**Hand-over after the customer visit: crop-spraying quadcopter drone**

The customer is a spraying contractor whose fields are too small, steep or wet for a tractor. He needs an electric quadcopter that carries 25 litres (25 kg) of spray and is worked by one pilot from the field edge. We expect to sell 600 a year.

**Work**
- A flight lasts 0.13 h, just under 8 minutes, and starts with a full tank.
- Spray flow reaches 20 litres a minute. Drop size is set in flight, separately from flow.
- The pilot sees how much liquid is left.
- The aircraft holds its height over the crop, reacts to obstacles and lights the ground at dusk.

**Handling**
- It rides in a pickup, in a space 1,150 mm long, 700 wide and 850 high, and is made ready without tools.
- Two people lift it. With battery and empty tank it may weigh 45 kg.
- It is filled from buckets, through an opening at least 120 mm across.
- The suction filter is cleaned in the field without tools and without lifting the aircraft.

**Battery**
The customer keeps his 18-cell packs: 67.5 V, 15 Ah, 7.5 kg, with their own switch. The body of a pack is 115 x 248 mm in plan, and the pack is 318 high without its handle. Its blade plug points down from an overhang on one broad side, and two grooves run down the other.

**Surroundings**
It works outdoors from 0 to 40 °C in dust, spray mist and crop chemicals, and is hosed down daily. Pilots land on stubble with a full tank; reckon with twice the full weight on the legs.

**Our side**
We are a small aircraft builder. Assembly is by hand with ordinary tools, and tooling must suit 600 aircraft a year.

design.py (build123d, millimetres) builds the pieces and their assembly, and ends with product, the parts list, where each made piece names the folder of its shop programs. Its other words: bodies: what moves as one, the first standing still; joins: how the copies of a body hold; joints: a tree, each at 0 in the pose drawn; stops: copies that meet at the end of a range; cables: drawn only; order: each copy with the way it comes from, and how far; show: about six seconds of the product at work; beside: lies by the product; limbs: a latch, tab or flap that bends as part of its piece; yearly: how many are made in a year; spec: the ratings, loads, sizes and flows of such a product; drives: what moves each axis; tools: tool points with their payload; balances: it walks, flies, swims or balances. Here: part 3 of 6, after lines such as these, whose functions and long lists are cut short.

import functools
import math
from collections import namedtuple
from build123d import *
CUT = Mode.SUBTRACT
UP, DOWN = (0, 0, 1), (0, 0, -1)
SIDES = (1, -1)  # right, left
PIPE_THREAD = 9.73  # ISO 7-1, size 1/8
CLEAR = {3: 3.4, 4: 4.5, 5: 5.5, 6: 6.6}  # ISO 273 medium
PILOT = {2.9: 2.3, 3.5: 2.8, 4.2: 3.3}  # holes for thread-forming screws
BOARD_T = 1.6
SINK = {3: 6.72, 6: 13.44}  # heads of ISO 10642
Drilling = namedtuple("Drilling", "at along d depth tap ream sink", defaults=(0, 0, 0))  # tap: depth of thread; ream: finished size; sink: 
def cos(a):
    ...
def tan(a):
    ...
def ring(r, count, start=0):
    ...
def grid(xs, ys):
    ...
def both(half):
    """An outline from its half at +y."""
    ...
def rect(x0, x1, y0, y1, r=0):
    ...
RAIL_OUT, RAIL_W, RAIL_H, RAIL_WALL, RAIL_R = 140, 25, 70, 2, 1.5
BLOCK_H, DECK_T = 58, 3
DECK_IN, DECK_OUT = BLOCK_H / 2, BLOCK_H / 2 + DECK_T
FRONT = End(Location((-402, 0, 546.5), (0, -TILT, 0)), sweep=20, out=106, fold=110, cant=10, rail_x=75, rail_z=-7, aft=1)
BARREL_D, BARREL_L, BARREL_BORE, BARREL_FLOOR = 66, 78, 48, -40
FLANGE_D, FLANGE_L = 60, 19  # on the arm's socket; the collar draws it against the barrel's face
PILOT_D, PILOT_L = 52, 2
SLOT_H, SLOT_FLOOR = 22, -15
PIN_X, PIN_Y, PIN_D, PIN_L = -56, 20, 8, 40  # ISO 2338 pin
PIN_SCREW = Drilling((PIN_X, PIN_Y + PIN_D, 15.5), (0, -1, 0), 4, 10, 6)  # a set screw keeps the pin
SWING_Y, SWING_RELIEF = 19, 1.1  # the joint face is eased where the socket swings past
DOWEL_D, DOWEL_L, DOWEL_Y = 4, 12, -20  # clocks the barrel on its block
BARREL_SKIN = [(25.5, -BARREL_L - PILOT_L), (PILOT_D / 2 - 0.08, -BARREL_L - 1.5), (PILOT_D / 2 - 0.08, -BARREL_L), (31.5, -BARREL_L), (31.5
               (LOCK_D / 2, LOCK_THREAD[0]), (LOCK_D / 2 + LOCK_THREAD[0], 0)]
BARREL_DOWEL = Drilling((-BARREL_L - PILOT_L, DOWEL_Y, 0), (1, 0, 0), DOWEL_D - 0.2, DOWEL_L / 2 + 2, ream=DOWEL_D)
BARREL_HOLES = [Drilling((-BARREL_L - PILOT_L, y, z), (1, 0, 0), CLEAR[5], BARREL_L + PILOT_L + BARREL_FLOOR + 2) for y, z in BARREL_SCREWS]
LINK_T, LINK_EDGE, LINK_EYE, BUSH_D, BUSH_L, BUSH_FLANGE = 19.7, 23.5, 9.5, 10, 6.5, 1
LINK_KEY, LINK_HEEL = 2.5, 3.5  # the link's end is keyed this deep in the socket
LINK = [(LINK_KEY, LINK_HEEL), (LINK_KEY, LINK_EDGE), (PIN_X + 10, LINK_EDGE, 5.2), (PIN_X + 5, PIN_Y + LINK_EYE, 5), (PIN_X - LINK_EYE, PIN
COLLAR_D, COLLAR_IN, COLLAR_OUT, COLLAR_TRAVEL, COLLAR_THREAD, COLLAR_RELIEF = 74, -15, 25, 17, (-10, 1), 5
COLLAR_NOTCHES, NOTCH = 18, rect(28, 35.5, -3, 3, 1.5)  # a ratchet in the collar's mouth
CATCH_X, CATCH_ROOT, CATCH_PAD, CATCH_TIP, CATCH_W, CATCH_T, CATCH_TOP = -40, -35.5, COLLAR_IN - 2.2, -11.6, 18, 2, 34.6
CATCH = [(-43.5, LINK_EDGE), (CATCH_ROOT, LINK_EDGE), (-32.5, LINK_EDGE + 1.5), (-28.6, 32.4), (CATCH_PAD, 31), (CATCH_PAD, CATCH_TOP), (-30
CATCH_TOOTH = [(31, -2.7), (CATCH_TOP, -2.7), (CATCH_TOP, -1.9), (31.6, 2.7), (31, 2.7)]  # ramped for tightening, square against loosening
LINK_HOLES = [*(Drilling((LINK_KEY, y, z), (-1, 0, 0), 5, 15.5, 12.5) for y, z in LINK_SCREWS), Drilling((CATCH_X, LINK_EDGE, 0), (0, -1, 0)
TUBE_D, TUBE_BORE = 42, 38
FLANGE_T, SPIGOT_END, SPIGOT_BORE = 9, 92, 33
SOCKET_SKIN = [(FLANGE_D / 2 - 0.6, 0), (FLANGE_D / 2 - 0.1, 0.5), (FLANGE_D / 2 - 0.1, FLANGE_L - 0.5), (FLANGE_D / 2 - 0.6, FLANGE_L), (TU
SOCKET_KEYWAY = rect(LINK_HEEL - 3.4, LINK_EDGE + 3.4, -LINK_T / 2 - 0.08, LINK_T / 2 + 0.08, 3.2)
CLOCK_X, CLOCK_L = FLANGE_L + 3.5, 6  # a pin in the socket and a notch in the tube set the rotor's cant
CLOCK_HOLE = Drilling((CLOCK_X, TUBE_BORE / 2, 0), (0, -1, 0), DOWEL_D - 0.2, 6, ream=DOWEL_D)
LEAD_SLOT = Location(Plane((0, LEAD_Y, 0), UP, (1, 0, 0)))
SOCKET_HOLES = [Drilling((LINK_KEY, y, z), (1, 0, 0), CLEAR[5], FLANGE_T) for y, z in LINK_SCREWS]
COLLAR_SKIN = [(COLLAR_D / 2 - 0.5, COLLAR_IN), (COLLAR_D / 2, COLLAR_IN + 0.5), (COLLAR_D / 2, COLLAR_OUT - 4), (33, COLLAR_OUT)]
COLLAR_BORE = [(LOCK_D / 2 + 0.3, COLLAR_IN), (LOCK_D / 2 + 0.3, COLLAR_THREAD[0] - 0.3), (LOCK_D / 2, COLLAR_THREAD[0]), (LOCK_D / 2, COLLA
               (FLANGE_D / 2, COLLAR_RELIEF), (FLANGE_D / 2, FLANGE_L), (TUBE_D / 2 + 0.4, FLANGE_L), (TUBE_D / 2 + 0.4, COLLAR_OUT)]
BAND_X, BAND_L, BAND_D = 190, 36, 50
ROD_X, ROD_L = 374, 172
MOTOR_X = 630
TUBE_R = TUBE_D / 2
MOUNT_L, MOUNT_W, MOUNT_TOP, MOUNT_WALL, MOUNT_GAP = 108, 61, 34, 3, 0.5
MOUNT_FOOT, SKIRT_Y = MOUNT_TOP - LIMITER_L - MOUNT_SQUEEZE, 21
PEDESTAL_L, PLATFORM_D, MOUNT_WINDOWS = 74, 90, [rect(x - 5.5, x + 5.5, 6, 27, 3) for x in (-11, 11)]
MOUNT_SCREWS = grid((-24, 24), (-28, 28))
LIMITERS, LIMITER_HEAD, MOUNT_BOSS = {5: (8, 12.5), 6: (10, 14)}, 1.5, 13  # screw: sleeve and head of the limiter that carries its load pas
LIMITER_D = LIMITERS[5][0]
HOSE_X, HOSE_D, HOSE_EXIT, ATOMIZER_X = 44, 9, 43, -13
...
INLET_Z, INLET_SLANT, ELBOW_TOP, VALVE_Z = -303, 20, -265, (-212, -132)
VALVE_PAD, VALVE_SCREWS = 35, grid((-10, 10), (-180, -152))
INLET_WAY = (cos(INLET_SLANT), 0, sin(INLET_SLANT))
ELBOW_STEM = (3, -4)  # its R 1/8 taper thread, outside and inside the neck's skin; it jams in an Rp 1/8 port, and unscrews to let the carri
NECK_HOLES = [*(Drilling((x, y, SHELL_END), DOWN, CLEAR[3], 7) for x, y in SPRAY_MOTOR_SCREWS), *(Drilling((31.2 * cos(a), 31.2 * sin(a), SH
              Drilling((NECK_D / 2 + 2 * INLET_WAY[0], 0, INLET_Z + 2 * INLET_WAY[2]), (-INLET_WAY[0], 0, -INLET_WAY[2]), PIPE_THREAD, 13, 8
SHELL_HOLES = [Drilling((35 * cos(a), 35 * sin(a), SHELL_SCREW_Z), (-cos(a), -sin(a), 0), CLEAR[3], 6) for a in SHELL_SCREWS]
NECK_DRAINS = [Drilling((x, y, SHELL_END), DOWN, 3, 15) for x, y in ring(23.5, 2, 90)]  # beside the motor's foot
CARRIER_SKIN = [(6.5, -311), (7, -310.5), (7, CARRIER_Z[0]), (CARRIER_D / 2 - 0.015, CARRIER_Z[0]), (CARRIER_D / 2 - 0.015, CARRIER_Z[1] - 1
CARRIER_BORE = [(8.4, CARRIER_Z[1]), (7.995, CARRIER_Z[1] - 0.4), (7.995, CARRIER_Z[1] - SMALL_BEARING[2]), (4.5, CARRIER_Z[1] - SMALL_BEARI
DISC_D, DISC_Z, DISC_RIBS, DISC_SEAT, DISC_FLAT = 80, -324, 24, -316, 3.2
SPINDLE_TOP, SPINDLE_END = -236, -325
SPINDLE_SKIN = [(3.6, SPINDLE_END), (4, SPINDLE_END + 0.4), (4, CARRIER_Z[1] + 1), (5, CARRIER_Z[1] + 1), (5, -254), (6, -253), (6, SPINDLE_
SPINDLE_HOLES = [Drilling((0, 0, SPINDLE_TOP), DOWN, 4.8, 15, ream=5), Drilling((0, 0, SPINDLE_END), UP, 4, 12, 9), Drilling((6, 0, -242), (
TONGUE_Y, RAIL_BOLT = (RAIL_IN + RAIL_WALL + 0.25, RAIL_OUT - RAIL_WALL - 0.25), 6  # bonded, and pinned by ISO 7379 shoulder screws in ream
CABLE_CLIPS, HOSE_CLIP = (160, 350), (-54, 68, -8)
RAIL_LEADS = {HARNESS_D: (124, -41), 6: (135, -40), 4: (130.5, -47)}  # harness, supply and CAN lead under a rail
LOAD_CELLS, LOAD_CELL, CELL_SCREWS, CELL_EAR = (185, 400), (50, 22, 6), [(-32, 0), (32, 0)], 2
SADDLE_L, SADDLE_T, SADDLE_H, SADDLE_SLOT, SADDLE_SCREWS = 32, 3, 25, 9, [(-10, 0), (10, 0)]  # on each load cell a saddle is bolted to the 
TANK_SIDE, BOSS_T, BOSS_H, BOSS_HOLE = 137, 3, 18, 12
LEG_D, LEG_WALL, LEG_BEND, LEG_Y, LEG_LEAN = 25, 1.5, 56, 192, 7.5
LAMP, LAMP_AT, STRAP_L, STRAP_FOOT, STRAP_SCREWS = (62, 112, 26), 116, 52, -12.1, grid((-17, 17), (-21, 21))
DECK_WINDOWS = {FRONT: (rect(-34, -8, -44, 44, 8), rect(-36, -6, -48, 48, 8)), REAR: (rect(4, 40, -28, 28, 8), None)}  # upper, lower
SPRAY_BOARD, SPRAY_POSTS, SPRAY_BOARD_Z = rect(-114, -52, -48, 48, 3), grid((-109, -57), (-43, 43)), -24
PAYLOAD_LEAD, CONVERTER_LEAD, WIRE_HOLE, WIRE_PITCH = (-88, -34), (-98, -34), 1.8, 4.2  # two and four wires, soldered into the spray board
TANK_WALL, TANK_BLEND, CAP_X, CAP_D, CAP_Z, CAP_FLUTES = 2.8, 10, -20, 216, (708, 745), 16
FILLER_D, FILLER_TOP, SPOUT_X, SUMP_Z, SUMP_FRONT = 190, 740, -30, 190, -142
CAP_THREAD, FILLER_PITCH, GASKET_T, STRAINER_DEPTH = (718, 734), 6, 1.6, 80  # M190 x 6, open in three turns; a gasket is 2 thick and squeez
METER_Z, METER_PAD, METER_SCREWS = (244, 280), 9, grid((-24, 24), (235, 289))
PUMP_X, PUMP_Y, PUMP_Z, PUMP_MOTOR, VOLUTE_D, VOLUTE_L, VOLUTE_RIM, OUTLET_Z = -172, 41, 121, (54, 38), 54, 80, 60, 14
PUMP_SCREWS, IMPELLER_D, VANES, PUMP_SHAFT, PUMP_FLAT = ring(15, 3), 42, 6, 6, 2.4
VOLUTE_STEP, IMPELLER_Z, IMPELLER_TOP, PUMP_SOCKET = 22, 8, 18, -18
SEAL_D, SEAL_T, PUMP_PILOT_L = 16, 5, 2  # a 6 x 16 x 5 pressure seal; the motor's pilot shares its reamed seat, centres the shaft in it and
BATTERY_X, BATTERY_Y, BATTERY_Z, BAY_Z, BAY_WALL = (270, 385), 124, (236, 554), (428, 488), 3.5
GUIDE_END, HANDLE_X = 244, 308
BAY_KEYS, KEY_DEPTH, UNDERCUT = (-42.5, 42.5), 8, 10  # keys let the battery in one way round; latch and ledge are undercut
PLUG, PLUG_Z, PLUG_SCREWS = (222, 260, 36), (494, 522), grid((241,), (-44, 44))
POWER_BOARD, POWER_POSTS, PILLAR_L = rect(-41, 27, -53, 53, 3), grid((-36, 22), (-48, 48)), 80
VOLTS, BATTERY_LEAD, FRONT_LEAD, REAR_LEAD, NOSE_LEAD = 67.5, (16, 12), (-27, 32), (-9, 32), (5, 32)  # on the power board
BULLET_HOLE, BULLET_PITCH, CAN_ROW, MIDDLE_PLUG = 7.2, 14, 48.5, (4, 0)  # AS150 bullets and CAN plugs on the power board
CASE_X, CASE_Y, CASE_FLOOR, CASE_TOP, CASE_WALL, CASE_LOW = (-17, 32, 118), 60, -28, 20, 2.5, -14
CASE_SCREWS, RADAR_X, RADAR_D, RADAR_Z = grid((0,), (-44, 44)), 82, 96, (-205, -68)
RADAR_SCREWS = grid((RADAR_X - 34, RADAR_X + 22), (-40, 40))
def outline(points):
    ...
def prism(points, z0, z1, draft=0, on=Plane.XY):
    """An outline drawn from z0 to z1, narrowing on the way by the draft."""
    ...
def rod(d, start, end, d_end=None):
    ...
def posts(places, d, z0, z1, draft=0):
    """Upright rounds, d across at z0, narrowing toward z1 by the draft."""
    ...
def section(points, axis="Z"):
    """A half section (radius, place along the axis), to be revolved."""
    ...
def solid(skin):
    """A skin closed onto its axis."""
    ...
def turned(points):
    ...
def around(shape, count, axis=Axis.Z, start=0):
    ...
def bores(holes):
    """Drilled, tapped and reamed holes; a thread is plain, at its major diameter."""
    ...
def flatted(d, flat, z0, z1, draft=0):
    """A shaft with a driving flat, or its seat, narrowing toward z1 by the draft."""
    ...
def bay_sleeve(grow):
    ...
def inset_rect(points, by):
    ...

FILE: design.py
def board(edge, holes, *leads):
    """leads: places and diameter of the holes that thick wires are soldered into."""
    with BuildPart() as part:
        extrude(outline(edge), BOARD_T)
        for places, d in ((holes, 3.2), *leads):
            add(posts(places, d, 0, BOARD_T), mode=CUT)
    return part.part


def make_power_board():
    bullets = [(x, side * y + pole * BULLET_PITCH / 2) for x, y in (FRONT_LEAD, REAR_LEAD) for side in SIDES for pole in SIDES]
    return board(POWER_BOARD, POWER_POSTS, (grid(BATTERY_LEAD[:1], (-BATTERY_LEAD[1], BATTERY_LEAD[1])), BATTERY_HOLE), (bullets, BULLET_HOLE))


def make_spray_board():
    wires = [(x, y + (n - (count - 1) / 2) * WIRE_PITCH) for (x, y), count in ((PAYLOAD_LEAD, 2), (CONVERTER_LEAD, 4)) for n in range(count)]
    return board(SPRAY_BOARD, SPRAY_POSTS, (wires, WIRE_HOLE))


def make_controller_board():
    harness, atomizer_lead = grid((HARNESS_X + 2,), (-HARNESS_PITCH / 2, HARNESS_PITCH / 2)), grid((ATOMIZER_LEAD,), (-ATOMIZER_PITCH, 0, ATOMIZER_PITCH))
    return board(ESC_BOARD, ESC_POSTS, (harness, HARNESS_HOLE), (atomizer_lead, ATOMIZER_HOLE), (grid((PHASE_X,), PHASE_Y), PHASE_HOLE))


# ---- Arm hinge ----
def make_barrel():
    """The fixed half of an arm's hinge; the lock collar screws onto its end."""
    with BuildPart() as part:
        revolve(section([(0, -BARREL_L - PILOT_L), *BARREL_SKIN, (BARREL_BORE / 2, 0), (BARREL_BORE / 2, BARREL_FLOOR), (0, BARREL_FLOOR)], "X"), Axis.X)
        extrude(outline(rect(-100, 5, SLOT_FLOOR, 40)), SLOT_H / 2, both=True, mode=CUT)
        extrude(outline(rect(-SWING_RELIEF, 5, SWING_Y, 40)), 40, both=True, mode=CUT)
        add([*posts([(PIN_X, PIN_Y)], PIN_D, -40, 40), *posts([(PIN_X, PIN_Y)], 10, PIN_L / 2, 40), *bores([*BARREL_HOLES, BARREL_DOWEL])], mode=CUT)
        add([rod(6, PIN_SCREW.at, Vector(PIN_SCREW.at) + (0, 10, 0)), *bores([PIN_SCREW])], mode=CUT)
    return part.part


def make_link():
    with BuildPart() as part:
        extrude(outline(LINK), LINK_T / 2, both=True)
        with Locations((PIN_X, PIN_Y)):
            Hole(BUSH_D / 2)
        add(bores(LINK_HOLES), mode=CUT)
    return part.part


def make_arm_socket():
    """Bonded into the tube; the lock collar bears on the back of its flange."""
    with BuildPart() as part:
        revolve(section([(0, 0), *SOCKET_SKIN, (SPIGOT_BORE / 2, SPIGOT_END), (SPIGOT_BORE / 2, FLANGE_T), (0, FLANGE_T)], "X"), Axis.X)
        add([prism(SOCKET_KEYWAY, 0, LINK_KEY, on=Plane.YZ), LEAD_SLOT * prism(tube_slot(GROMMET_T), 0, FLANGE_T)], mode=CUT)
        add(bores([*SOCKET_HOLES, CLOCK_HOLE]), mode=CUT)
    return part.part


def make_collar():
    """A union nut: it screws onto the barrel and clamps the arm's flange against it."""
    with BuildPart() as part:
        revolve(section([*COLLAR_SKIN, *COLLAR_BORE[::-1]], "X"), Axis.X)
        add(around(prism(NOTCH, COLLAR_IN - 1, COLLAR_THREAD[0], on=Plane.YZ), COLLAR_NOTCHES, Axis.X), mode=CUT)
    return part.part


def make_catch():
    """A sprung leaf whose tooth clicks over the collar's notches as it is tightened; pressed in, it frees the collar."""
    with BuildPart() as part:
        extrude(outline(CATCH), CATCH_W / 2, both=True)
        add(prism(CATCH_TOOTH, CATCH_PAD - 1, CATCH_TIP, on=Plane.YZ))
        add(prism([(CATCH_TIP - 1.5, CATCH_TOP), (CATCH_TIP, CATCH_TOP - 1.5), (CATCH_TIP, CATCH_TOP)], -5, 5), mode=CUT)
        add(prism(rect(-20.5, -17.5, -5, 5), -32.5, -26.7, 1, on=Plane.XZ))  # meets the link, so that a thumb can't overbend the leaf
        add(rod(CLEAR[3], (CATCH_X, 20, 0), (CATCH_X, 30, 0)), mode=CUT)
    return part.part

def make_band():
    with BuildPart() as part:
        revolve(section([(TUBE_R, 0), (BAND_D / 2 - 1, 0), (BAND_D / 2, 1.5), (BAND_D / 2, BAND_L - 1.5), (BAND_D / 2 - 1, BAND_L), (TUBE_R, BAND_L)], "X"), Axis.X)
    return part.part


# ---- Arm end ----
def along_tube(d, x0=-70, x1=70):
    return rod(d, (x0, 0, 0), (x1, 0, 0))


def peg(x):
    return posts([(x, 0)], PEG_D, TUBE_R + 1.5, TUBE_BORE / 2, 1)[0]


def across_mount(d, y0=-40, y1=40):
    return rod(d, (0, y0, CROSS_BOLT_Z), (0, y1, CROSS_BOLT_Z))


def mount_pockets():
    """The cored pockets of the pedestal: between its cross ribs, down to the shell round the tube."""
    x, y, rib = PEDESTAL_L / 2 - MOUNT_WALL - 0.5, MOUNT_W / 2 - MOUNT_WALL, MOUNT_SCREWS[-1][0]
    r = CROSS_BOLT_BOSS / 2
    boss = prism([(-r - 0.2, 0), (r + 0.2, 0), (r, CROSS_BOLT_Z + r, r - 0.5), (-r, CROSS_BOLT_Z + r, r - 0.5)], -40, 40, on=Plane.XZ)
    keep = [along_tube(TUBE_D + 2 * MOUNT_WALL), boss, *posts(MOUNT_SCREWS, MOUNT_BOSS + 0.6, 0, MOUNT_TOP, 0.6)]
    pockets = [prism(rect(x0, x1, -y, y, 2), MOUNT_TOP, MOUNT_GAP + MOUNT_WALL, 0.8) for x0, x1 in ((-x, -rib - 1.2), (-rib + 1.2, -1.2), (1.2, rib - 1.2), (rib + 1.2, x))]
    return [room.cut(*keep) for room in (*pockets, prism(rect(-4, 4, -10, 10), MOUNT_TOP, TUBE_R - 2, 0.8))]  # the last lets the shaft's screw through the middle rib


def boss_reliefs():
    """They core the cross bolt's bosses from below."""
    return [prism(rect(-2.3, 2.3, side * (TUBE_R + 2.5), side * (MOUNT_W / 2 - 2.6), 1), MOUNT_GAP, CROSS_BOLT_Z - 4.6, 1) for side in SIDES]


def mount_holes():
    return posts(MOUNT_SCREWS, LIMITER_D + 0.75, MOUNT_TOP, MOUNT_GAP, 0.55)


def mount_windows(side):
    return [prism(window, side * MOUNT_W / 2 + side * 0.2, side * (MOUNT_W / 2 - MOUNT_WALL - 1), 1, on=Plane.XZ) for window in MOUNT_WINDOWS]


def cross_bolt_holes():
    return [Drilling((0, side * CROSS_BOLT_SEAT, CROSS_BOLT_Z), (0, -side, 0), CROSS_BOLT_HOLE, 18) for side in SIDES]


def make_motor_mount(drilled=True):
    x, y = PEDESTAL_L / 2, MOUNT_W / 2
    with BuildPart() as part:
        add(along_tube(TUBE_D + 2 * MOUNT_WALL + 1))
        add(prism(rect(-MOUNT_L / 2, MOUNT_L / 2, -y, y), MOUNT_GAP, MOUNT_TOP, 0.8), mode=Mode.INTERSECT)
        add(prism(rect(-x, x, -y, y, 5), MOUNT_GAP, MOUNT_TOP, 0.8))
        add([*posts(MOUNT_SCREWS, MOUNT_BOSS, MOUNT_GAP, MOUNT_TOP), across_mount(CROSS_BOLT_BOSS - 0.6, -CROSS_BOLT_SEAT, CROSS_BOLT_SEAT)])
        add(rod(PLATFORM_D, (0, 0, MOUNT_TOP - 3), (0, 0, MOUNT_TOP)).intersect(prism(rect(-x + 1, x - 1, -50, 50), 0, 50)).solid())
        add([*mount_pockets(), *mount_windows(1), *mount_windows(-1)], mode=CUT)
        add([along_tube(TUBE_D), across_mount(CROSS_BOLT_HOLE - 0.5), *boss_reliefs(), *mount_holes()], mode=CUT)
        if drilled:
            add(bores(cross_bolt_holes()), mode=CUT)
    return part.part


def make_mount_clamp():
    with BuildPart() as part:
        add([along_tube(TUBE_D + 2 * MOUNT_WALL + 1), prism(rect(-PEDESTAL_L / 2, PEDESTAL_L / 2, -40, 40), 0, -3.5)])
        add([prism(rect(x - 1.7, x + 1.7, -SKIRT_Y, SKIRT_Y), -10, MOUNT_FOOT - 3, 1) for x in (-51, 51)])  # feet
        add(prism(rect(-60, 60, -8.5, 8.5), MOUNT_FOOT - 4, MOUNT_FOOT, 3), mode=CUT)
        add([prism(rect(-51, 51, y - 1.4, y + 1.4), -10, MOUNT_FOOT, 0.8) for y in (-SKIRT_Y, SKIRT_Y)])  # skirts, which close the mouth of an atomizer's stalk
        add([prism(rect(x - 1.7, x + 1.7, -28, 28), -1, MOUNT_FOOT, 0.8) for x in (-24, 24)])
        add(prism(rect(-MOUNT_L / 2, MOUNT_L / 2, -MOUNT_W / 2, MOUNT_W / 2), -MOUNT_GAP, -40, 0.8), mode=Mode.INTERSECT)
        add(posts(MOUNT_SCREWS, MOUNT_BOSS, -MOUNT_GAP, MOUNT_FOOT, 0.6))
        add([along_tube(TUBE_D), *posts(MOUNT_SCREWS, LIMITER_D + 0.6, 0, MOUNT_FOOT, 0.55), *posts([(0, 0), (HOSE_EXIT - 1, 0)], 12, -10, -40, 0.6)], mode=CUT)
    return part.part


def make_end_cap():
    """Closes the tube; z runs outward from the tube's end."""
    r = END_CAP_D / 2
    with BuildPart() as part:
        revolve(section([(TUBE_BORE / 2 - 0.1, -3), (TUBE_BORE / 2 - 0.1, 0), (r - 1, 0), (r - 1.2, 3), (r - 3.5, 3), (r - 4, 11, 4), (r - 9, END_CAP_L - 2, 6), (0, END_CAP_L - 2), (0, END_CAP_L - 4.4), (r - 10.5, END_CAP_L - 4.4, 3), (r - 7.6, 9, 2), (r - 8, -3)]), Axis.Z)
        add(around(prism(rect(r - 5, r, -1.3, 1.3), 0, 10, 2), 12))
    return part.part


def bearing_seat(mouth, shoulder, r=BEARING_SEAT, inner=BEARING_SHOULDER):
    """From its lead-in to its shoulder."""
    return [(r + 0.4, mouth), (r, mouth + math.copysign(0.4, shoulder - mouth)), (r, shoulder), (inner, shoulder)]


def make_motor_base():
    inner, outer, width = BASE_SLOT
    with BuildPart() as part:
        revolve(section([*bearing_seat(MOUNT_TOP, BEARING_Z[0] + BEARING[2])[::-1], *BASE_SKIN, *bearing_seat(POST_TOP, BEARING_Z[1] - WAVE_SPRING[2], FLOATING_SEAT)]), Axis.Z)
        revolve(section(rect(*BASE_DISH, BASE_FLOOR, BASE_RIM)), Axis.Z, mode=CUT)
        add(around(prism(rect(inner, outer - 0.1, -width / 2, width / 2, width / 2 - 0.01), MOUNT_TOP - 1, BASE_RIM), BASE_SLOTS), mode=CUT)
        add([*posts(BASE_POCKETS, BASE_POCKET_D, BASE_POCKET_Z, BASE_RIM), *bores(BASE_HOLES)], mode=CUT)
    return part.part


def make_motor_bell():
    with BuildPart() as part:
        revolve(section([(6, BELL_SPIGOT), *BELL_SKIN, *BELL_MOUTH]), Axis.Z)
        revolve(section(rect(*BELL_DISH, BELL_SPIGOT, BELL_CEILING)), Axis.Z, mode=CUT)
        add(around(prism(BELL_VENT, BELL_SPIGOT, BELL_VENT_TOP), BELL_VENTS), mode=CUT)
        add(bores(BELL_HOLES), mode=CUT)
    return part.part


def make_motor_shaft():
    with BuildPart() as part:
        revolve(section(solid(SHAFT_SKIN)), Axis.Z)
        add(bores([SHAFT_HOLE]), mode=CUT)
    return part.part


def make_bearing_spacer():
    with BuildPart() as part:
        revolve(section(rect(BEARING[0] / 2 + 0.1, SPACER_D / 2, BEARING_Z[0] + BEARING[2], BEARING_Z[1])), Axis.Z)
    return part.part


def make_hub():
    with BuildPart() as part:
        add([prism(HUB, BELL_TOP, HUB_TOP), prism(HUB_CENTRE, HUB_TOP, PLATE_Z)])
        with Locations((0, 0, PLATE_Z)):
            Hole(SHAFT_HEAD[0] / 2 + 0.02)
        add([*posts(PIVOTS, SLEEVE_D, HUB_TOP, HUB_TOP - SLEEVE_SEAT), prism(HUB_WINDOW, HUB_SILL, PLATE_Z)], mode=CUT)
        add(bores([*HUB_HOLES, *PIVOT_HOLES]), mode=CUT)
    return part.part


def make_hub_plate():
    with BuildPart() as part:
        extrude(outline(PLATE), PLATE_T, dir=UP)
        with Locations(*PLATE_SCREWS):
            Hole(CLEAR[4] / 2)
        add(bores(PLATE_HOLES), mode=CUT)
    return part.part


def make_blade_sleeve():
    with BuildPart() as part:
        revolve(section([(CLEAR[6] / 2, SLEEVE_SKIN[0][1]), *SLEEVE_SKIN, (CLEAR[6] / 2, SLEEVE_SKIN[-1][1])]), Axis.Z)
    return part.part


def make_blade_insert():
    with BuildPart() as part:
        revolve(section([*INSERT_SKIN, *INSERT_BORE]), Axis.Z)
    return part.part


def camber_line(row, u):
    """A point of a blade section's middle line, u from 0 at the leading edge to 1."""
    x, lead, trail, pitch, *_ = row
    y = lead + (trail - lead) * u
    return Vector(x, y, y * tan(pitch) + min(pitch / 12, 1) * (4 * CAMBER * (lead - trail) * u * (1 - u) + BLADE_RISE))


def aerofoil(row):
    thick, crest = row[4:]
    drop = lambda u: math.sqrt(u / crest) * ((1 - u) / (1 - crest)) ** ((1 - crest) / crest / 2)
    fullness = lambda u: drop(u) * (1 + 1.6 * (0.5 - crest) * (1 - drop(u)))
    half = lambda u: (TRAILING_T * u + (thick - TRAILING_T * crest) * fullness(u)) / 2
    skin = [*(camber_line(row, u) + (0, 0, half(u)) for u in CHORD_STEPS), camber_line(row, 0), *(camber_line(row, u) - (0, 0, half(u)) for u in CHORD_STEPS[::-1])]
    return Face(Wire([Edge.make_spline(skin, parameters=list(range(len(skin)))), Edge.make_line(skin[-1], skin[0])]))


def root_grooves(more=0):
    w = ROOT_GROOVE_W / 2 + 0.15 + more
    return [prism(rect(x - w, ROOT_GROOVE_END + more, side * y - w, side * y + w, w - 0.01), -12, 7, 0.6) for x, y in ROOT_GROOVES for side in SIDES]


def blade(drilled):
    r, half, core = EYE_D / 2, ROOT_T / 2, INSERT_D / 2 - 0.15
    eye = prism(both([(2 * r, ROOT_W / 2), (5, ROOT_W / 2, 30), (0.8, r, r - 1), (0.4 - r, r, r - 0.5)]), 0, half, 1)
    with BuildPart() as part:
        loft([aerofoil(row) for row in BLADE])
        add([prism(rect(-2 * r, ROOT_END, -2 * r, 2 * r), -half, half).cut(eye, eye.mirror(Plane.XY)), *(prism(rect(-2 * r, 2 * r, -2 * r, 2 * r), side * half, side * r) for side in SIDES)], mode=CUT)
        under_skin = Pos(0, 0, -ROOT_SKIN) * Rot(0, 1, 0) * part.part
        add([groove.intersect(under_skin).solid() for groove in root_grooves()], mode=CUT)
        revolve(section(solid([(core, -half), (core - 0.07, 0), (core, half)])), Axis.Z, mode=CUT)
        if drilled:
            add(bores([EYE_HOLE]), mode=CUT)
    return part.part


def make_blade_ccw(drilled=True):
    return blade(drilled)


def make_blade_cw(drilled=True):
    return mirror(blade(drilled), Plane.XZ)


def esc_body(inset=0):
    (x0, x1), (h0, h1), (foot, brow), y = ESC_X, ESC_HOOD, ESC_RAMP, ESC_W / 2
    slope = Plane((brow, 0, ESC_TOP - 2), z_dir=(ESC_TOP - 2 - ESC_LOW, 0, x1 - 1 - brow)).offset(-inset)
    ramp = prism(rect(foot + inset, x1 - 0.8 - inset, -y + 2.5 + inset, y - 2.5 - inset, 5 - inset), ESC_LOW - 4, ESC_TOP - 2 - inset, 5).split(slope, Keep.BOTTOM)
    return [prism(rect(x0 + inset, x1 - inset, -y + inset, y - inset, 6 - inset), ESC_SEAM - inset, ESC_LOW - inset, 3), prism(rect(h0 + inset, h1 - inset, -y + 2.5 + inset, y - 2.5 - inset, 6 - inset), ESC_LOW - 4, ESC_TOP - inset, 8), ramp]


def phase_notch(more=0):
    low, high, top = 3.4 + more, 3 + more, PHASE_Z + 3.3 + more
    return [(-low, ESC_SEAM), (low, ESC_SEAM), (high, top, 2.6), (-high, top, 2.6)]


def phase_notches(more=0):
    return [Pos(0, y) * prism(phase_notch(more), ESC_X[1] - 4, ESC_X[1] + 1, on=Plane.YZ) for y in PHASE_Y]


def ear_cores():
    return posts(ESC_SCREWS, 3, ESC_SEAM, ESC_SEAM + 8, 1.5)


def make_controller_case(drilled=True):
    with BuildPart() as part:
        add(esc_body())
        add([prism(rect(x - 1.2, x + 1.2, -24, 24), ESC_LOW - 1, ESC_TOP - 2, 2) for x in (ESC_HOOD[1] + 3.4 + k * ESC_FIN_PITCH for k in range(ESC_FINS))])
        add(posts(ESC_SCREWS, ESC_EAR, ESC_SEAM, ESC_SEAM + 10, 2))
        add([*esc_body(ESC_WALL), *phase_notches(), *ear_cores()], mode=CUT)
        add(prism(ESC_PAD, ESC_BOSS_Z, ESC_LOW - 2, -3))
        if drilled:
            add(bores(ESC_HOLES), mode=CUT)
    return part.part


def esc_rim(inset=0):
    return rect(ESC_X[0] + inset, ESC_X[1] - inset, -ESC_W / 2 + inset, ESC_W / 2 - inset, 6 - inset)


def make_controller_gasket():
    # Closed-cell foam, squeezed by a third between case and tray
    with BuildPart() as part:
        with BuildSketch():
            add(outline(esc_rim()))
            add(outline(esc_rim(ESC_WALL + 1)), mode=CUT)
        extrude(amount=ESC_GASKET_T, dir=UP)
    return part.part


def make_controller_tray():
    with BuildPart() as part:
        add(prism(esc_rim(), TRAY_RIM, TRAY_FLOOR, 2))
        add([*posts(ESC_SCREWS, ESC_EAR, TRAY_RIM, TRAY_FLOOR, 2), *posts(ESC_SCREWS, 7.6, TRAY_RIM, ESC_SEAM, 2)])  # the pads limit the gasket's squeeze
        add([prism(rect(x - 1.3, x + 1.3, -18, 18), TRAY_FLOOR + 1, 12, 1) for x in (-182, -152, -118, -70)])  # cradles on the tube
        add(prism(rect(ESC_X[1] - 2, -MOUNT_L / 2 - 0.5, -16, 16), TRAY_RIM, TRAY_RIM - 3))
        add(prism(esc_rim(ESC_WALL), TRAY_RIM, TRAY_FLOOR + ESC_WALL, 2), mode=CUT)
        add([*posts(ESC_POSTS, 7, TRAY_FLOOR + 1, ESC_BOARD_Z, 1), prism(rect(ESC_RIB - 1.1, ESC_RIB + 1.1, -19, 19), TRAY_FLOOR + 1, ESC_BOARD_Z, 0.6)])
        add([along_tube(TUBE_D, -200, 0), *posts(ESC_SCREWS, CLEAR[4] + 0.3, ESC_SEAM, 20, 0.6), *posts(ESC_POSTS, PILOT[2.9] + 0.1, ESC_BOARD_Z, ESC_BOARD_Z - 9.5, 0.6)], mode=CUT)
        add([*posts([(HARNESS_X, 0)], HARNESS_GROMMET, TRAY_FLOOR, TRAY_RIM), *posts([(ATOMIZER_LEAD, 0)], SMALL_GROMMET, TRAY_FLOOR, TRAY_RIM)], mode=CUT)
        add(peg(TRAY_PEG))
    return part.part


def saddle_side(grow=0):
    (x0, _), *_, (x1, _) = ESC_SCREWS
    return [(x0 - 6 - grow, TRAY_FLOOR), (x0 - 6 - grow, 17), (x0 + 9 - grow, -26), (x1 - 9 + grow, -26), (x1 + 6 + grow, 17), (x1 + 6 + grow, TRAY_FLOOR)]


def saddle_room():
    """The window and the channel for the tube."""
    top, r, (x0, _), *_, (x1, _) = SADDLE_TOP, TUBE_R, *ESC_SCREWS
    return [prism([(x0 + 6, top), (x1 - 6, top), ((x0 + x1) / 2, -16, 5)], -40, 40, on=Plane.XZ), along_tube(TUBE_D, x0 - 10, x1 + 10), prism([(r + 0.8, top), (-r - 0.8, top), (-r, 0), (r, 0)], x0 - 10, x1 + 10, on=Plane.YZ)]


def make_controller_saddle():
    """The V-shaped strap that clamps the controller to the tube."""
    top, r, (x0, _), *_, (x1, _) = SADDLE_TOP, TUBE_R, *ESC_SCREWS
    with BuildPart() as part:
        add(prism([(r + 3.8, top), (-r - 3.8, top), (-r - 3, -r - 3, r + 2), (r + 3, -r - 3, r + 2)], x0 - 10, x1 + 10, on=Plane.YZ))
        add(prism(saddle_side(), -40, 40, on=Plane.XZ), mode=Mode.INTERSECT)
        add([prism(rect(x - 6, x + 6, -37, 37, 4), top, top - SADDLE_EAR, 1) for x in (x0, x1)])
        add([*saddle_room(), *posts(ESC_SCREWS, CLEAR[4], 10, 30)], mode=CUT)
    return part.part


# ---- Atomizer ----
def make_stalk(drilled=True):
    top, low, knee, floor, (lug, lug_d, lug_h) = MOUNT_FOOT, STALK_END, STALK_KNEE[1], STALK_END + STALK_FLOOR, STALK_LUG
    screws = [(x - ATOMIZER_X, y) for x, y in MOUNT_SCREWS]
    loop = lambda r, root: prism(both([(root, r, 1), (lug - r, r, r - 0.1)]), top, top - lug_h, 0.6)
    with BuildPart() as part:
        add(prism(rect(-34, 33 - ATOMIZER_X, -35, 35, 7), top, top - STALK_FLANGE, 1))
        add([prism(rect(-31, 31, -22.4, 22.4, 12), top, knee, 1), loop(lug_d / 2, -29)])
        revolve(section([(0, knee), STALK_KNEE, STALK_WAIST, (16.5, -113), (16, low), (0, low)]), Axis.Z)
        add([prism(rect(-28, 28, -19.4, 19.4, 9), top, knee + 3, 1), loop(lug_d / 2 - 2.3, -31)], mode=CUT)
        revolve(section([(0, knee + 4), (18.5, knee + 4), (17.5, -107), (13.5, -112), (13.2, floor), (0, floor)]), Axis.Z, mode=CUT)
        add(posts(STALK_SCREWS, 6.4, low + 1, low + 12.5, 1))
        add([*posts(screws, LIMITERS[5][1] + 0.6, top - STALK_FLANGE, knee - 1, -0.6), *posts(screws, LIMITER_D + 0.2, top, top - 5, 0.6), *posts(STALK_SCREWS, PILOT[2.9], low, low + 10.5), *posts([(0, 0)], STALK_HOLE, low, floor)], mode=CUT)
        if drilled:
            add(bores(STALK_DRAINS), mode=CUT)
    return part.part


def make_stalk_collar():
    """A rubber fender round the stalk's waist."""
    (r, z), (outer, high) = STALK_WAIST, STALK_COLLAR
    top = r + high * (STALK_KNEE[0] - r) / (STALK_KNEE[1] - z)
    with BuildPart() as part:
        revolve(section([(r, z), (outer - 1, z), (outer, z + 2), (outer - 2, z + high), (top, z + high)]), Axis.Z)
    return part.part


def make_atomizer_shell(drilled=True):
    r, top, w = SHELL_D / 2, STALK_END, SHELL_WALL
    with BuildPart() as part:
        revolve(section([(0, top), (17, top), (r - 2.5, top - 13, 10), (r - 2, SHELL_STEP + 1), (r - 0.7, SHELL_STEP - 1), (r, SHELL_END), (0, SHELL_END)]), Axis.Z)
        add([*around(prism(rect(r - 4, r - 0.8, -1.6, 1.6), SHELL_STEP - 2, -140, 0.6), 6, start=30), *around(prism(rect(r - 3, r + 1.2, -1.2, 1.2), SHELL_END, SHELL_STEP - 6, 0.6), 6, start=30)])
        add([rod(6.6, (VALVE_PAD, y, z), (26, y, z), 7) for y, z in VALVE_SCREWS])
        revolve(section([(0, top - SHELL_CROWN), (15, top - SHELL_CROWN), (r - 2.5 - w, top - 14, 8), (r - 2 - w, SHELL_STEP), (r - 0.8 - w, SHELL_STEP - 2), (r - w - 0.1, SHELL_END), (0, SHELL_END)]), Axis.Z, mode=CUT)
        add([*posts(STALK_SCREWS, CLEAR[3], top, top - SHELL_CROWN - 1), *posts([(0, 0)], STALK_HOLE, top, top - 12), *(rod(PILOT[2.9], (VALVE_PAD, y, z), (26, y, z)) for y, z in VALVE_SCREWS)], mode=CUT)
        if drilled:
            add(bores(SHELL_HOLES), mode=CUT)
    return part.part


def make_atomizer_neck():
    with BuildPart() as part:
        inside = [(NECK_CUP / 2, NECK_SPIGOT), (NECK_CUP / 2, SHELL_END), (NECK_HOLE / 2, SHELL_END), (NECK_HOLE / 2, NECK_FLOOR), *NECK_MOUTH[::-1]]
        revolve(section([*NECK_SKIN, *inside]), Axis.Z)
        add(bores([*NECK_HOLES, *NECK_DRAINS, CARRIER_SCREW]), mode=CUT)
    return part.part


def make_bearing_carrier():
    """Closes the neck above the liquid; its tube keeps the liquid from the spindle."""
    with BuildPart() as part:
        revolve(section([*CARRIER_SKIN, *CARRIER_BORE]), Axis.Z)
        for root_r, z0, z1 in (RING_GROOVE, SCREW_GROOVE):
            revolve(section(rect(root_r, CARRIER_D, z0, z1)), Axis.Z, mode=CUT)
    return part.part


def make_spindle():
    with BuildPart() as part:
        revolve(section(solid(SPINDLE_SKIN)), Axis.Z)
        add([prism(rect(DISC_FLAT, 6, -6, 6), SPINDLE_END, DISC_SEAT), *bores(SPINDLE_HOLES)], mode=CUT)
    return part.part


def make_disc():
    r = DISC_D / 2
    with BuildPart() as part:
        revolve(section([(0, DISC_SEAT), (7, DISC_SEAT), (7.2, DISC_Z + 2.2), (22, DISC_Z + 2.2), (r, DISC_Z + 4.6), (r, DISC_Z + 2.8), (22, DISC_Z), (7.4, DISC_Z), (7.2, SPINDLE_END - 2), (0, SPINDLE_END - 2)]), Axis.Z)
        add(around(prism(rect(23, r - 0.6, -0.7, 0.7), DISC_Z + 2.75, DISC_Z + 7.4, 1).fuse(prism(rect(23, 30, -0.7, 0.7), DISC_Z + 1.5, DISC_Z + 2.75)), DISC_RIBS))
        add([flatted(8.22, DISC_FLAT + 0.11, DISC_SEAT, SPINDLE_END, 0.55), *posts([(0, 0)], CLEAR[4], SPINDLE_END - 3, SPINDLE_END)], mode=CUT)
    return part.part


# ---- Bought parts, by their outside ----
HEADS = {"cap": {3: (5.5, 3), 4: (7, 4), 5: (8.5, 5), 6: (10, 6)}, "button": {3: (5.7, 1.65), 4: (7.6, 2.2), 5: (9.5, 2.75), 6: (10.5, 3.3), 8: (14, 4.4)}, "tapping": {2.9: (5.5, 2.4), 3.5: (6.6, 2.9), 4.2: (8, 3.5)}}


def hexagon(across):
    return ring(across / 2 / cos(30), 6)


@functools.cache
def screw(kind, d, length):
    across, high = HEADS[kind][d]
    head = {"cap": [(across / 2, 0.9 * high), (0.45 * across, high)], "button": [(across / 2, 0.15 * high), (0.45 * across, 0.4 * high), (0.21 * across, high)], "tapping": [(across / 2, 0.58 * high), (0.33 * across, high)]}[kind]
    tip = [(0.1 * d, -length), (d / 2, 0.8 * d - length)] if kind == "tapping" else [(0.39 * d, -length), (d / 2, 0.12 * d - length)]
    with BuildPart() as part:
        revolve(section(solid([*tip, (d / 2, 0), (across / 2, 0), *head])), Axis.Z)
        add(prism(hexagon((0.8 if kind == "cap" else 0.6) * d), high, 0.45 * high), mode=CUT)
    return part.part


@functools.cache
def lock_nut(d):
    across, body, high = {4: (7, 3.2, 5), 5: (8, 4.7, 6.2), 6: (10, 5.2, 7)}[d]
    with BuildPart() as part:
        add([prism(hexagon(across), 0, body), rod(0.94 * across, (0, 0, body), (0, 0, high), 0.8 * across)])
        Hole(d / 2)
    return part.part


def flange_nut():
    with BuildPart() as part:
        add([rod(14.2, (0, 0, 0), (0, 0, 1.1)), rod(14.2, (0, 0, 1.1), (0, 0, 2.2), 10), prism(hexagon(10), 0, 6), rod(9.4, (0, 0, 6), (0, 0, 9), 8)])
        Hole(3)
    return part.part


def sunk_screw(d, length):
    """Its origin is on top of its head."""
    r = SINK[d] / 2
    with BuildPart() as part:
        revolve(section(solid([(0.39 * d, -length), (d / 2, 0.12 * d - length), (d / 2, d / 2 - r), (r, 0)])), Axis.Z)
        add(prism(hexagon(2 * d / 3), 0, -0.4 * d), mode=CUT)
    return part.part


def shoulder_screw():
    r, tip = RAIL_BOLT / 2 - 0.01, -RAIL_W - 9.5
    with BuildPart() as part:
        revolve(section(solid([(2, tip), (2.5, tip + 0.5), (2.5, -RAIL_W), (r, -RAIL_W), (r, 0), (5, 0), (5, 4), (4.5, 4.5)])), Axis.Z)
        add(prism(hexagon(3), 4.5, 2), mode=CUT)
    return part.part


def thumb_screw():
    return revolved(solid([(0.3, -9.5), (1.45, -7.2), (1.45, 0), (3, 0), (3, 1.5), (2.2, 2.5), (2.2, 12), (1.7, 12.5)]))


def dowel(d, length):
    return revolved(solid([(0.4 * d, 0), (d / 2, 0.1 * d), (d / 2, length - 0.1 * d), (0.4 * d, length)]))


def grommet(lead, hole, wall, lip=1.5):
    """Seals round a lead where it passes a wall that stands on z = 0, barb first; without a lead, a blanking plug."""
    r = hole / 2
    return revolved([(lead / 2, -1), (r - 0.2, -1), (r + 0.6, -0.2), (r + 0.6, 0), (r, 0), (r, wall), (r + lip, wall), (r + lip, wall + 1.2), (lead / 2, wall + 1.2)])


def revolved(points):
    with BuildPart() as part:
        revolve(section(points), Axis.Z)
    return part.part


def washer(bore, outside, thick):
    return revolved(rect(bore / 2, outside / 2, 0, thick))


def o_ring(bore, cord):
    with BuildPart() as part:
        Torus((bore + cord) / 2, cord / 2)
    return part.part

def gasket(bore, outside):
    return revolved(rect(bore / 2, outside / 2, GASKET_T / 2 - 1, GASKET_T / 2 + 1))


def unit(adds, cuts=()):
    with BuildPart() as part:
        add(adds)
        if cuts:
            add(cuts, mode=CUT)
    return part.part


def set_screw(d, length):
    return unit(rod(d, (0, 0, 0), (0, 0, -length)), [prism(hexagon(d / 2), 0, -d / 2)])


def arm_tube(end):
    """Two notches in its root let one tube serve on either side."""
    slot, r = prism(tube_slot(GROMMET_T), 5, 30), DOWEL_D / 2 + 0.02
    holes = [Pos(MOTOR_X, 0) * HARNESS_SLOT * slot, *posts([(MOTOR_X + TRAY_PEG, 0)], PEG_D + 0.1, 10, 30), Pos(MOTOR_X, 0) * across_mount(CROSS_BOLT_HOLE)]
    holes += posts([(ROD_X, 0)], 10, -10, -30) if end is FRONT else [*posts([(MOTOR_X, 0)], 12, -10, -30), Pos(MOTOR_X, 0) * HOSE_SLOT * slot]
    notches = [Rot(a - 90, 0, 0) * prism(rect(FLANGE_L - 5, CLOCK_X + r, -r, r, r - 0.01), 10, 30) for a in (end.cant, 180 - end.cant)]
    return unit(along_tube(TUBE_D, FLANGE_L, MOTOR_X + TUBE_END), [along_tube(TUBE_BORE, 0, 700), *holes, *notches])


def limiter(d, length):
    (outside, head), r = LIMITERS[d], CLEAR[d] / 2
    return revolved([(r, -length), (outside / 2 - 0.3, -length), (outside / 2, 0.3 - length), (outside / 2, 0), (head / 2, 0), (head / 2, LIMITER_HEAD), (r, LIMITER_HEAD)])


def tube_slot(grow=0):
    return rect(-13 - grow, 13 + grow, -6 - grow, 6 + grow, 5.9 + grow)


def tube_grommet():
    return unit(prism(tube_slot(GROMMET_T), TUBE_BORE / 2 - 2.4, TUBE_R).intersect(along_tube(TUBE_D)).solid(), [prism(tube_slot(), 0, 30)])


def notch_grommet():
    x = ESC_X[1]
    lips = [prism(phase_notch(1), x0, x1, on=Plane.YZ) for x0, x1 in ((x - 4, x - 3), (x, x + 1))]
    return unit([prism(phase_notch(), x - 3, x, on=Plane.YZ), *lips], [rod(PHASE_D, (x - 5, 0, PHASE_Z), (x + 2, 0, PHASE_Z))])


def terminal():
    (flange, high), r = TERMINAL_FLANGE, TERMINAL_D / 2
    return revolved([(2, -TERMINAL_L), (r, -TERMINAL_L), (r, 0), (flange / 2, 0), (flange / 2, high), (2, high)])


def ring_lug():
    """Its barrel hangs past the board's end."""
    d, start, end = LUG_BARREL
    z = LUG_T - d / 2
    return unit([*posts([(0, 0)], LUG_D, 0, LUG_T), prism(rect(0, start + 1, -2, 2), 0, LUG_T - 0.1), rod(d, (start, 0, z), (end, 0, z))], [*posts([(0, 0)], 4.3, 0, LUG_T), rod(PHASE_D, (start + 1, 0, z), (end, 0, z))])


def socket_grommet():
    return unit(prism(tube_slot(GROMMET_T), LINK_KEY, FLANGE_T), [prism(tube_slot(), 0, FLANGE_T)])


def edge_grommet():
    window = DECK_WINDOWS[FRONT][1]
    return unit(prism(inset_rect(window, -1.5), -1, DECK_T + 1), [prism(inset_rect(window, 1), -1, DECK_T + 1), prism(inset_rect(window, -3), 0, DECK_T).cut(prism(window, 0, DECK_T))])


def load_cell():
    long, wide, high = LOAD_CELL
    body = [prism(rect(-long / 2, long / 2, -wide / 2, wide / 2, 4), 0, high - 1), prism(rect(-SADDLE_L / 2, SADDLE_L / 2, -wide / 2, wide / 2, 2), 0, high), prism(rect(CELL_SCREWS[0][0] - 6, CELL_SCREWS[1][0] + 6, -5.5, 5.5, 3), 0, CELL_EAR)]
    return unit(body, [*posts(CELL_SCREWS, CLEAR[4], 0, CELL_EAR), *posts(SADDLE_SCREWS, 3, 0, high)])


def tank_boss():
    return revolved([(0, -9), (BOSS_HOLE / 2 - 0.5, -9), (BOSS_HOLE / 2, -TANK_WALL - 1), (BOSS_HOLE / 2, 0), (8, 0), (8, BOSS_T), (2.5, BOSS_T), (2.5, -7.5), (0, -7.5)])


def cable_clip():
    eyes = [(y - RAIL_OUT + RAIL_W / 2, z + RAIL_H / 2, d) for d, (y, z) in RAIL_LEADS.items()]
    return unit([prism(rect(-8, 8, -10, 10, 2), 0, -1.2), *(rod(d + 2.6, (-4, v, w), (4, v, w)) for v, w, d in eyes)], [rod(d + 0.2, (-9, v, w), (9, v, w)) for v, w, d in eyes])


def hose_clip():
    z = HOSE_CLIP[2] + DECK_IN
    return unit([prism(rect(-7, 7, -7, 7, 2), 0, 2), prism(rect(-3, 3, -2, 2), 0, z), rod(HOSE_D + 3, (-3, 0, z), (3, 0, z))], [rod(HOSE_D + 0.2, (-4, 0, z), (4, 0, z))])


def rod_antenna():
    whip = turned(solid([(3.5, -TUBE_R - ROD_L + 2), (5, -TUBE_R - ROD_L + 6), (7, -TUBE_R - 18), (11, -TUBE_R - 3), (11, -16)]))
    return unit([whip.cut(along_tube(TUBE_D)), rod(9.9, (0, 0, -TUBE_R - 2), (0, 0, -17))])


def stator():
    tooth = prism(both([(31, 2.4), (47, 2.4), (47.6, 5.2), (49.7, 5.2)]), *STACK)
    return unit([turned(rect(POST_D / 2, 33, *STACK)), *around(tooth, TEETH)], posts(ring(26, 8), 9, *STACK))


def winding():
    coil = prism(rect(-4.1, 4.1, STACK[0] - 4, STACK[1] + 4, 3), 34, 46.5, on=Plane.YZ).cut(prism(rect(-2.4, 2.4, *STACK), 30, 50, on=Plane.YZ))
    return unit([*around(coil, TEETH), turned(rect(33.2, 36, STACK[0] - 5, STACK[0] - 2))])


def magnet_ring():
    magnet = prism(rect(STATOR_D / 2 + 0.6, RING_BORE / 2 + 0.5, -4.6, 4.6), *STACK)
    return unit([turned(rect(RING_BORE / 2, MOTOR_D / 2, *RING_Z)), *around(magnet, POLES)])


def spray_motor():
    socket = posts([(SPRAY_PLUG_X, 0)], SPRAY_PLUG[0], SPRAY_MOTOR_TOP, SPRAY_MOTOR_TOP + SPRAY_PLUG[1])
    body = [rod(42, (0, 0, SHELL_END), (0, 0, SHELL_END + 10)), rod(50, (0, 0, SHELL_END + 10), (0, 0, SPRAY_MOTOR_TOP)), rod(NECK_HOLE - 0.02, (0, 0, SHELL_END), (0, 0, SHELL_END - 2.5)), *socket]
    mouth = posts([(SPRAY_PLUG_X, 0)], 8, SPRAY_MOTOR_TOP + SPRAY_PLUG[1], SPRAY_MOTOR_TOP - 3)
    return unit(body, [*mouth, *posts(SPRAY_MOTOR_SCREWS, 3, SHELL_END, SHELL_END + 7), rod(8.04, (0, 0, SHELL_END - 3), (0, 0, SHELL_END + 50)), rod(25, (0, 0, SHELL_END + 10), (0, 0, SHELL_END + 40))])


def spray_plug():
    """Its origin is on the socket's face."""
    d, low, high = SPRAY_PLUG
    return revolved(solid([(4, -7), (4, 0), (d / 2, 0), (d / 2, high - low - 6), (3, high - low)]))


def spray_rotor():
    """The spindle stops on its shaft's shoulder."""
    shaft = [rod(5, (0, 0, SPINDLE_TOP - 12), (0, 0, SPINDLE_TOP)), rod(8, (0, 0, SPINDLE_TOP), (0, 0, SHELL_END + 49.9))]
    return unit([*shaft, rod(24, (0, 0, SHELL_END + 10.1), (0, 0, SHELL_END + 39.9))], [prism(rect(2, 4, -4, 4), SPINDLE_TOP - 12, SPINDLE_TOP)])


def valve():
    z0, z1 = VALVE_Z
    pad = VALVE_PAD
    body = [prism(rect(pad + 1, HOSE_X + 9, -6.5, 6.5, 3), -184, -148), rod(13, (HOSE_X, 0, z0), (HOSE_X, 0, z1)), prism(rect(pad, pad + 2, -14, 14), -188, -144)]
    body += [prism([(HOSE_X + x, y) for x, y in hexagon(15)], z, z + 10) for z in (z0, z1 - 10)]
    return unit(body, [rod(7, (HOSE_X, 0, z0), (HOSE_X, 0, z1))] + [rod(CLEAR[3], (30, y, z), (38, y, z)) for y, z in VALVE_SCREWS])


def on_inlet(distance):
    """A point on the inlet's axis, so far outside the neck's skin."""
    return Vector(NECK_D / 2, 0, INLET_Z) + Vector(INLET_WAY) * distance


def inlet_elbow():
    out, (shoulder, tip) = Vector(INLET_WAY), map(on_inlet, ELBOW_STEM)
    knee = on_inlet((HOSE_X - NECK_D / 2) / out.X)
    top = Vector(HOSE_X, 0, ELBOW_TOP)
    return unit([rod(PIPE_THREAD, tip, shoulder + out), rod(12, shoulder, knee + out * 18), rod(11, knee, top), rod(15, top - Vector(0, 0, 12), top)], [rod(6.5, tip - out, knee + out * 4), rod(6.4, knee, top)])


def pump_motor():
    d, length = PUMP_MOTOR
    r = SEAL_D / 2 - 0.02
    pilot = [(r, 0), (r, PUMP_PILOT_L - 0.2), (r - 0.2, PUMP_PILOT_L)]
    body = turned(solid([(13, -length + 2), (14, -length + 5), (d / 2 - 6, -length + 5), (d / 2 - 5, -length), (d / 2 - 1, -length), (d / 2, -length + 1), (d / 2, 0), *pilot]))
    ribs = around(prism(rect(13, d / 2 - 4, -1, 1), -length + 6, -length + 1), 10)
    socket = rod(10, (d / 2 - 2, 0, PUMP_SOCKET), (d / 2 + 7, 0, PUMP_SOCKET))
    return unit([body, *ribs, socket], [*posts(PUMP_SCREWS, 3, 0, -8), rod(PUMP_SHAFT + 0.04, (0, 0, PUMP_PILOT_L), (0, 0, -30)), rod(23, (0, 0, -9), (0, 0, -24))])


def pump_rotor():
    shaft = [rod(PUMP_SHAFT, (0, 0, -29.9), (0, 0, IMPELLER_Z)), flatted(PUMP_SHAFT, PUMP_FLAT, IMPELLER_Z, IMPELLER_TOP - 0.2)]
    return unit([*shaft, rod(22, (0, 0, -9.1), (0, 0, -23.9))], posts([(0, 0)], 3, IMPELLER_TOP, IMPELLER_TOP - 8))


def hose_barb():
    r = VOLUTE_D / 2
    return revolved([(3.5, r - 4), (5, r - 4), (5, r + 0.2), (7, r + 0.2), (7, r + 8), (3.8, r + 8), (3.8, r + 14), (4.3, r + 14), (3.7, r + 18), (3.05, r + 18)])


def flow_meter():
    back, (z0, z1) = SUMP_FRONT - METER_PAD, METER_Z
    x = PUMP_X + OUTLET_Z
    body = [prism(rect(-50, 50, z0, z1, 7), back, back - 18, on=Plane.YZ), prism(rect(-31, 31, z0 - 15, z1 + 15, 5), back, back - 2.5, on=Plane.YZ)]
    ports = [port for y in (-PUMP_Y, PUMP_Y) for port in (rod(13, (x, y, z0 - 16), (x, y, z1 + 16)), Pos(x, y) * turned(solid([(11, z0 - 32, 6), (11, z0 - 12, 6)])))]
    return unit([*body, *ports, rod(10, (back - 9, 0, z1), (back - 9, 0, z1 + 7))], [*(rod(7, (x, y, z0 - 32), (x, y, z1 + 20)) for y in (-PUMP_Y, PUMP_Y)), *(rod(4, (back, y, z), (back - 5, y, z)) for y, z in METER_SCREWS)])


def handle_feet():
    """The handle's ends, caught inside the battery's head."""
    x, z = HANDLE_X, BATTERY_Z[1] - 12
    return [prism(rect(x - wide, x + wide, side * 70, side * 86), z - low, z - low - 4) for side in SIDES for wide, low in ((12, 0), (16, 4))]


def battery():
    """Its tapered foot finds the bay, and the collar under its head centres it before the blades meet the socket."""
    (x0, x1), y, (z0, z1), seat_z = BATTERY_X, BATTERY_Y, BATTERY_Z, BAY_Z[1]
    core = prism(rect(x0 + 3, x1 - 3, -y + 3, y - 3, 6), z0 + 10, seat_z)
    ribs = [prism(rect(x - 4, x + 4, -y, y), z0 + 10, seat_z) for x in range(x0 + 17, x1 - 10, 16)] + [prism(rect(x0, x1, v - 4, v + 4), z0 + 10, seat_z) for v in range(-102, 103, 17)]
    foot = [prism(rect(x0, x1, -y, y, 9), z0 + 10, z0 + 28), prism(rect(x0, x1, -y, y, 9), z0 + 10, z0, 30)]
    collar = [prism(bay_sleeve(2.55), seat_z, seat_z - 47, 0.55), prism(bay_sleeve(2), seat_z - 47, seat_z - 57, 11)]
    brim = rect(x0 - 7, x1 + 7, -y - 9, y + 9, 12)
    head = [prism(rect(x0 - 5, x1 + 5, -y - 5, y + 5, 12), seat_z, 518), prism(brim, 518, z1 - 14), prism(brim, z1 - 14, z1, 28)]
    plug = [prism(rect(PLUG[0], x0, -40, 40, 5), PLUG_Z[1], z1 - 12), *(prism(rect(PLUG[0] + 8, PLUG[1] - 8, v - 2, v + 2), PLUG_Z[1], PLUG_Z[1] - 18) for v in (-16, 16))]
    keyways = [prism(rect(x1 - KEY_DEPTH, x1 + 4, v - 4.4, v + 4.4), z0, seat_z) for v in BAY_KEYS]
    ledge = prism([(x1 + 6, z1 - 12), (x1 - 2, z1 - 12), (x1 - 2, z1 - 12 - 8 * tan(UNDERCUT))], -20, 20, on=Plane.XZ)
    grip = [prism(rect(x - 2.5, x + 2.5, side * (y + 3), side * (y + 6)), 497, 511) for x in range(x0 + 12, x1 - 8, 10) for side in SIDES]  # a ribbed band under the brim
    return unit([core, *ribs, *foot, *collar, *head, *plug], [*grip, prism(rect(x0 - 10, x1 + 10, -88, 88), z1 - 12, z1 + 1), *handle_feet(), *keyways, ledge])


def battery_handle():
    x, z = HANDLE_X, BATTERY_Z[1] - 12
    arch = lambda less: [(-86 + less, z), (86 - less, z), (50 - 0.6 * less, z + 44 - 0.8 * less, 44 - less), (-50 + 0.6 * less, z + 44 - 0.8 * less, 44 - less)]
    return unit([prism(arch(0), x - 12, x + 12, on=Plane.YZ), *handle_feet()], [prism(arch(16), x - 13, x + 13, on=Plane.YZ)])


def battery_socket():
    x0, x1, y = PLUG
    body = [prism(rect(x0, x1, -y, y, 4), *PLUG_Z), prism(rect(x0 + 10, x1 - 10, -51, 51, 5), PLUG_Z[0], PLUG_Z[0] + 3), *posts(grid((241,), (-16, 16)), 12, PLUG_Z[0], PLUG_Z[0] - 8)]
    slots = [prism(rect(x0 + 7, x1 - 7, v - 2, v + 2), PLUG_Z[1] - 5, z, draft) for v in (-16, 16) for z, draft in ((PLUG_Z[1] - 20, 0), (PLUG_Z[1], -25))]  # with flared mouths
    return unit(body, [*slots, *posts(PLUG_SCREWS, CLEAR[4], 480, 500)])


def lamp():
    """In the strap's frame: the leg along x, the lens toward -z."""
    w, h, deep = LAMP
    back = -LEG_D / 2
    fins = [prism(rect(x - 1, x + 1, side * 14, side * 30), back, back + 7) for x in (-50, -42, -34, 34, 42, 50) for side in SIDES]
    return unit([prism(rect(-h / 2, h / 2, -w / 2, w / 2, 4), back, back - deep), *fins], [prism(rect(-h / 2 + 2, h / 2 - 2, -w / 2 + 2, w / 2 - 2, 2), back - deep, back - deep + 2), *posts(STRAP_SCREWS, 4, back, back - 9)])


def lamp_lens():
    w, h, deep = LAMP
    return unit(prism(rect(-h / 2 + 2, h / 2 - 2, -w / 2 + 2, w / 2 - 2, 2), -LEG_D / 2 - deep + 2, -LEG_D / 2 - deep - 0.5))


def obstacle_radar():
    low, neck = RADAR_Z
    head = prism(rect(RADAR_X - 54, RADAR_X + 36, -56, 56, 14), CASE_FLOOR, neck + 8)
    fins = [prism(rect(RADAR_X - 60, RADAR_X - 50, y - 1.2, y + 1.2), CASE_FLOOR, neck + 8) for y in range(-36, 37, 9)]
    drum = Pos(RADAR_X, 0) * turned(solid([(RADAR_D / 2 - 1, low, 5), (RADAR_D / 2 + 1, neck), (RADAR_D / 2 + 6, neck), (RADAR_D / 2 + 6, neck + 8)]))
    return unit([head, *fins, drum], posts(RADAR_SCREWS, 4, CASE_FLOOR, CASE_FLOOR - 10))


def module(body, ears, z0, high, hole=CLEAR[3]):
    """A cased electronic module with two screw ears and a connector strip."""
    (x0, y0, _), _, (x1, y1, _), _ = body
    (ax, ay), (bx, by) = ears
    strip = prism(rect(ax - 4.5, bx + 4.5, ay - 4.5, by + 4.5, 3), z0, z0 + 2)
    return unit([prism(body, z0, z0 + high, 2), strip], [*posts(ears, hole, z0, z0 + 3), prism(rect(x0 + 3, x0 + 9, y0 + 5, y1 - 5), z0 + high - 4, z0 + high)])
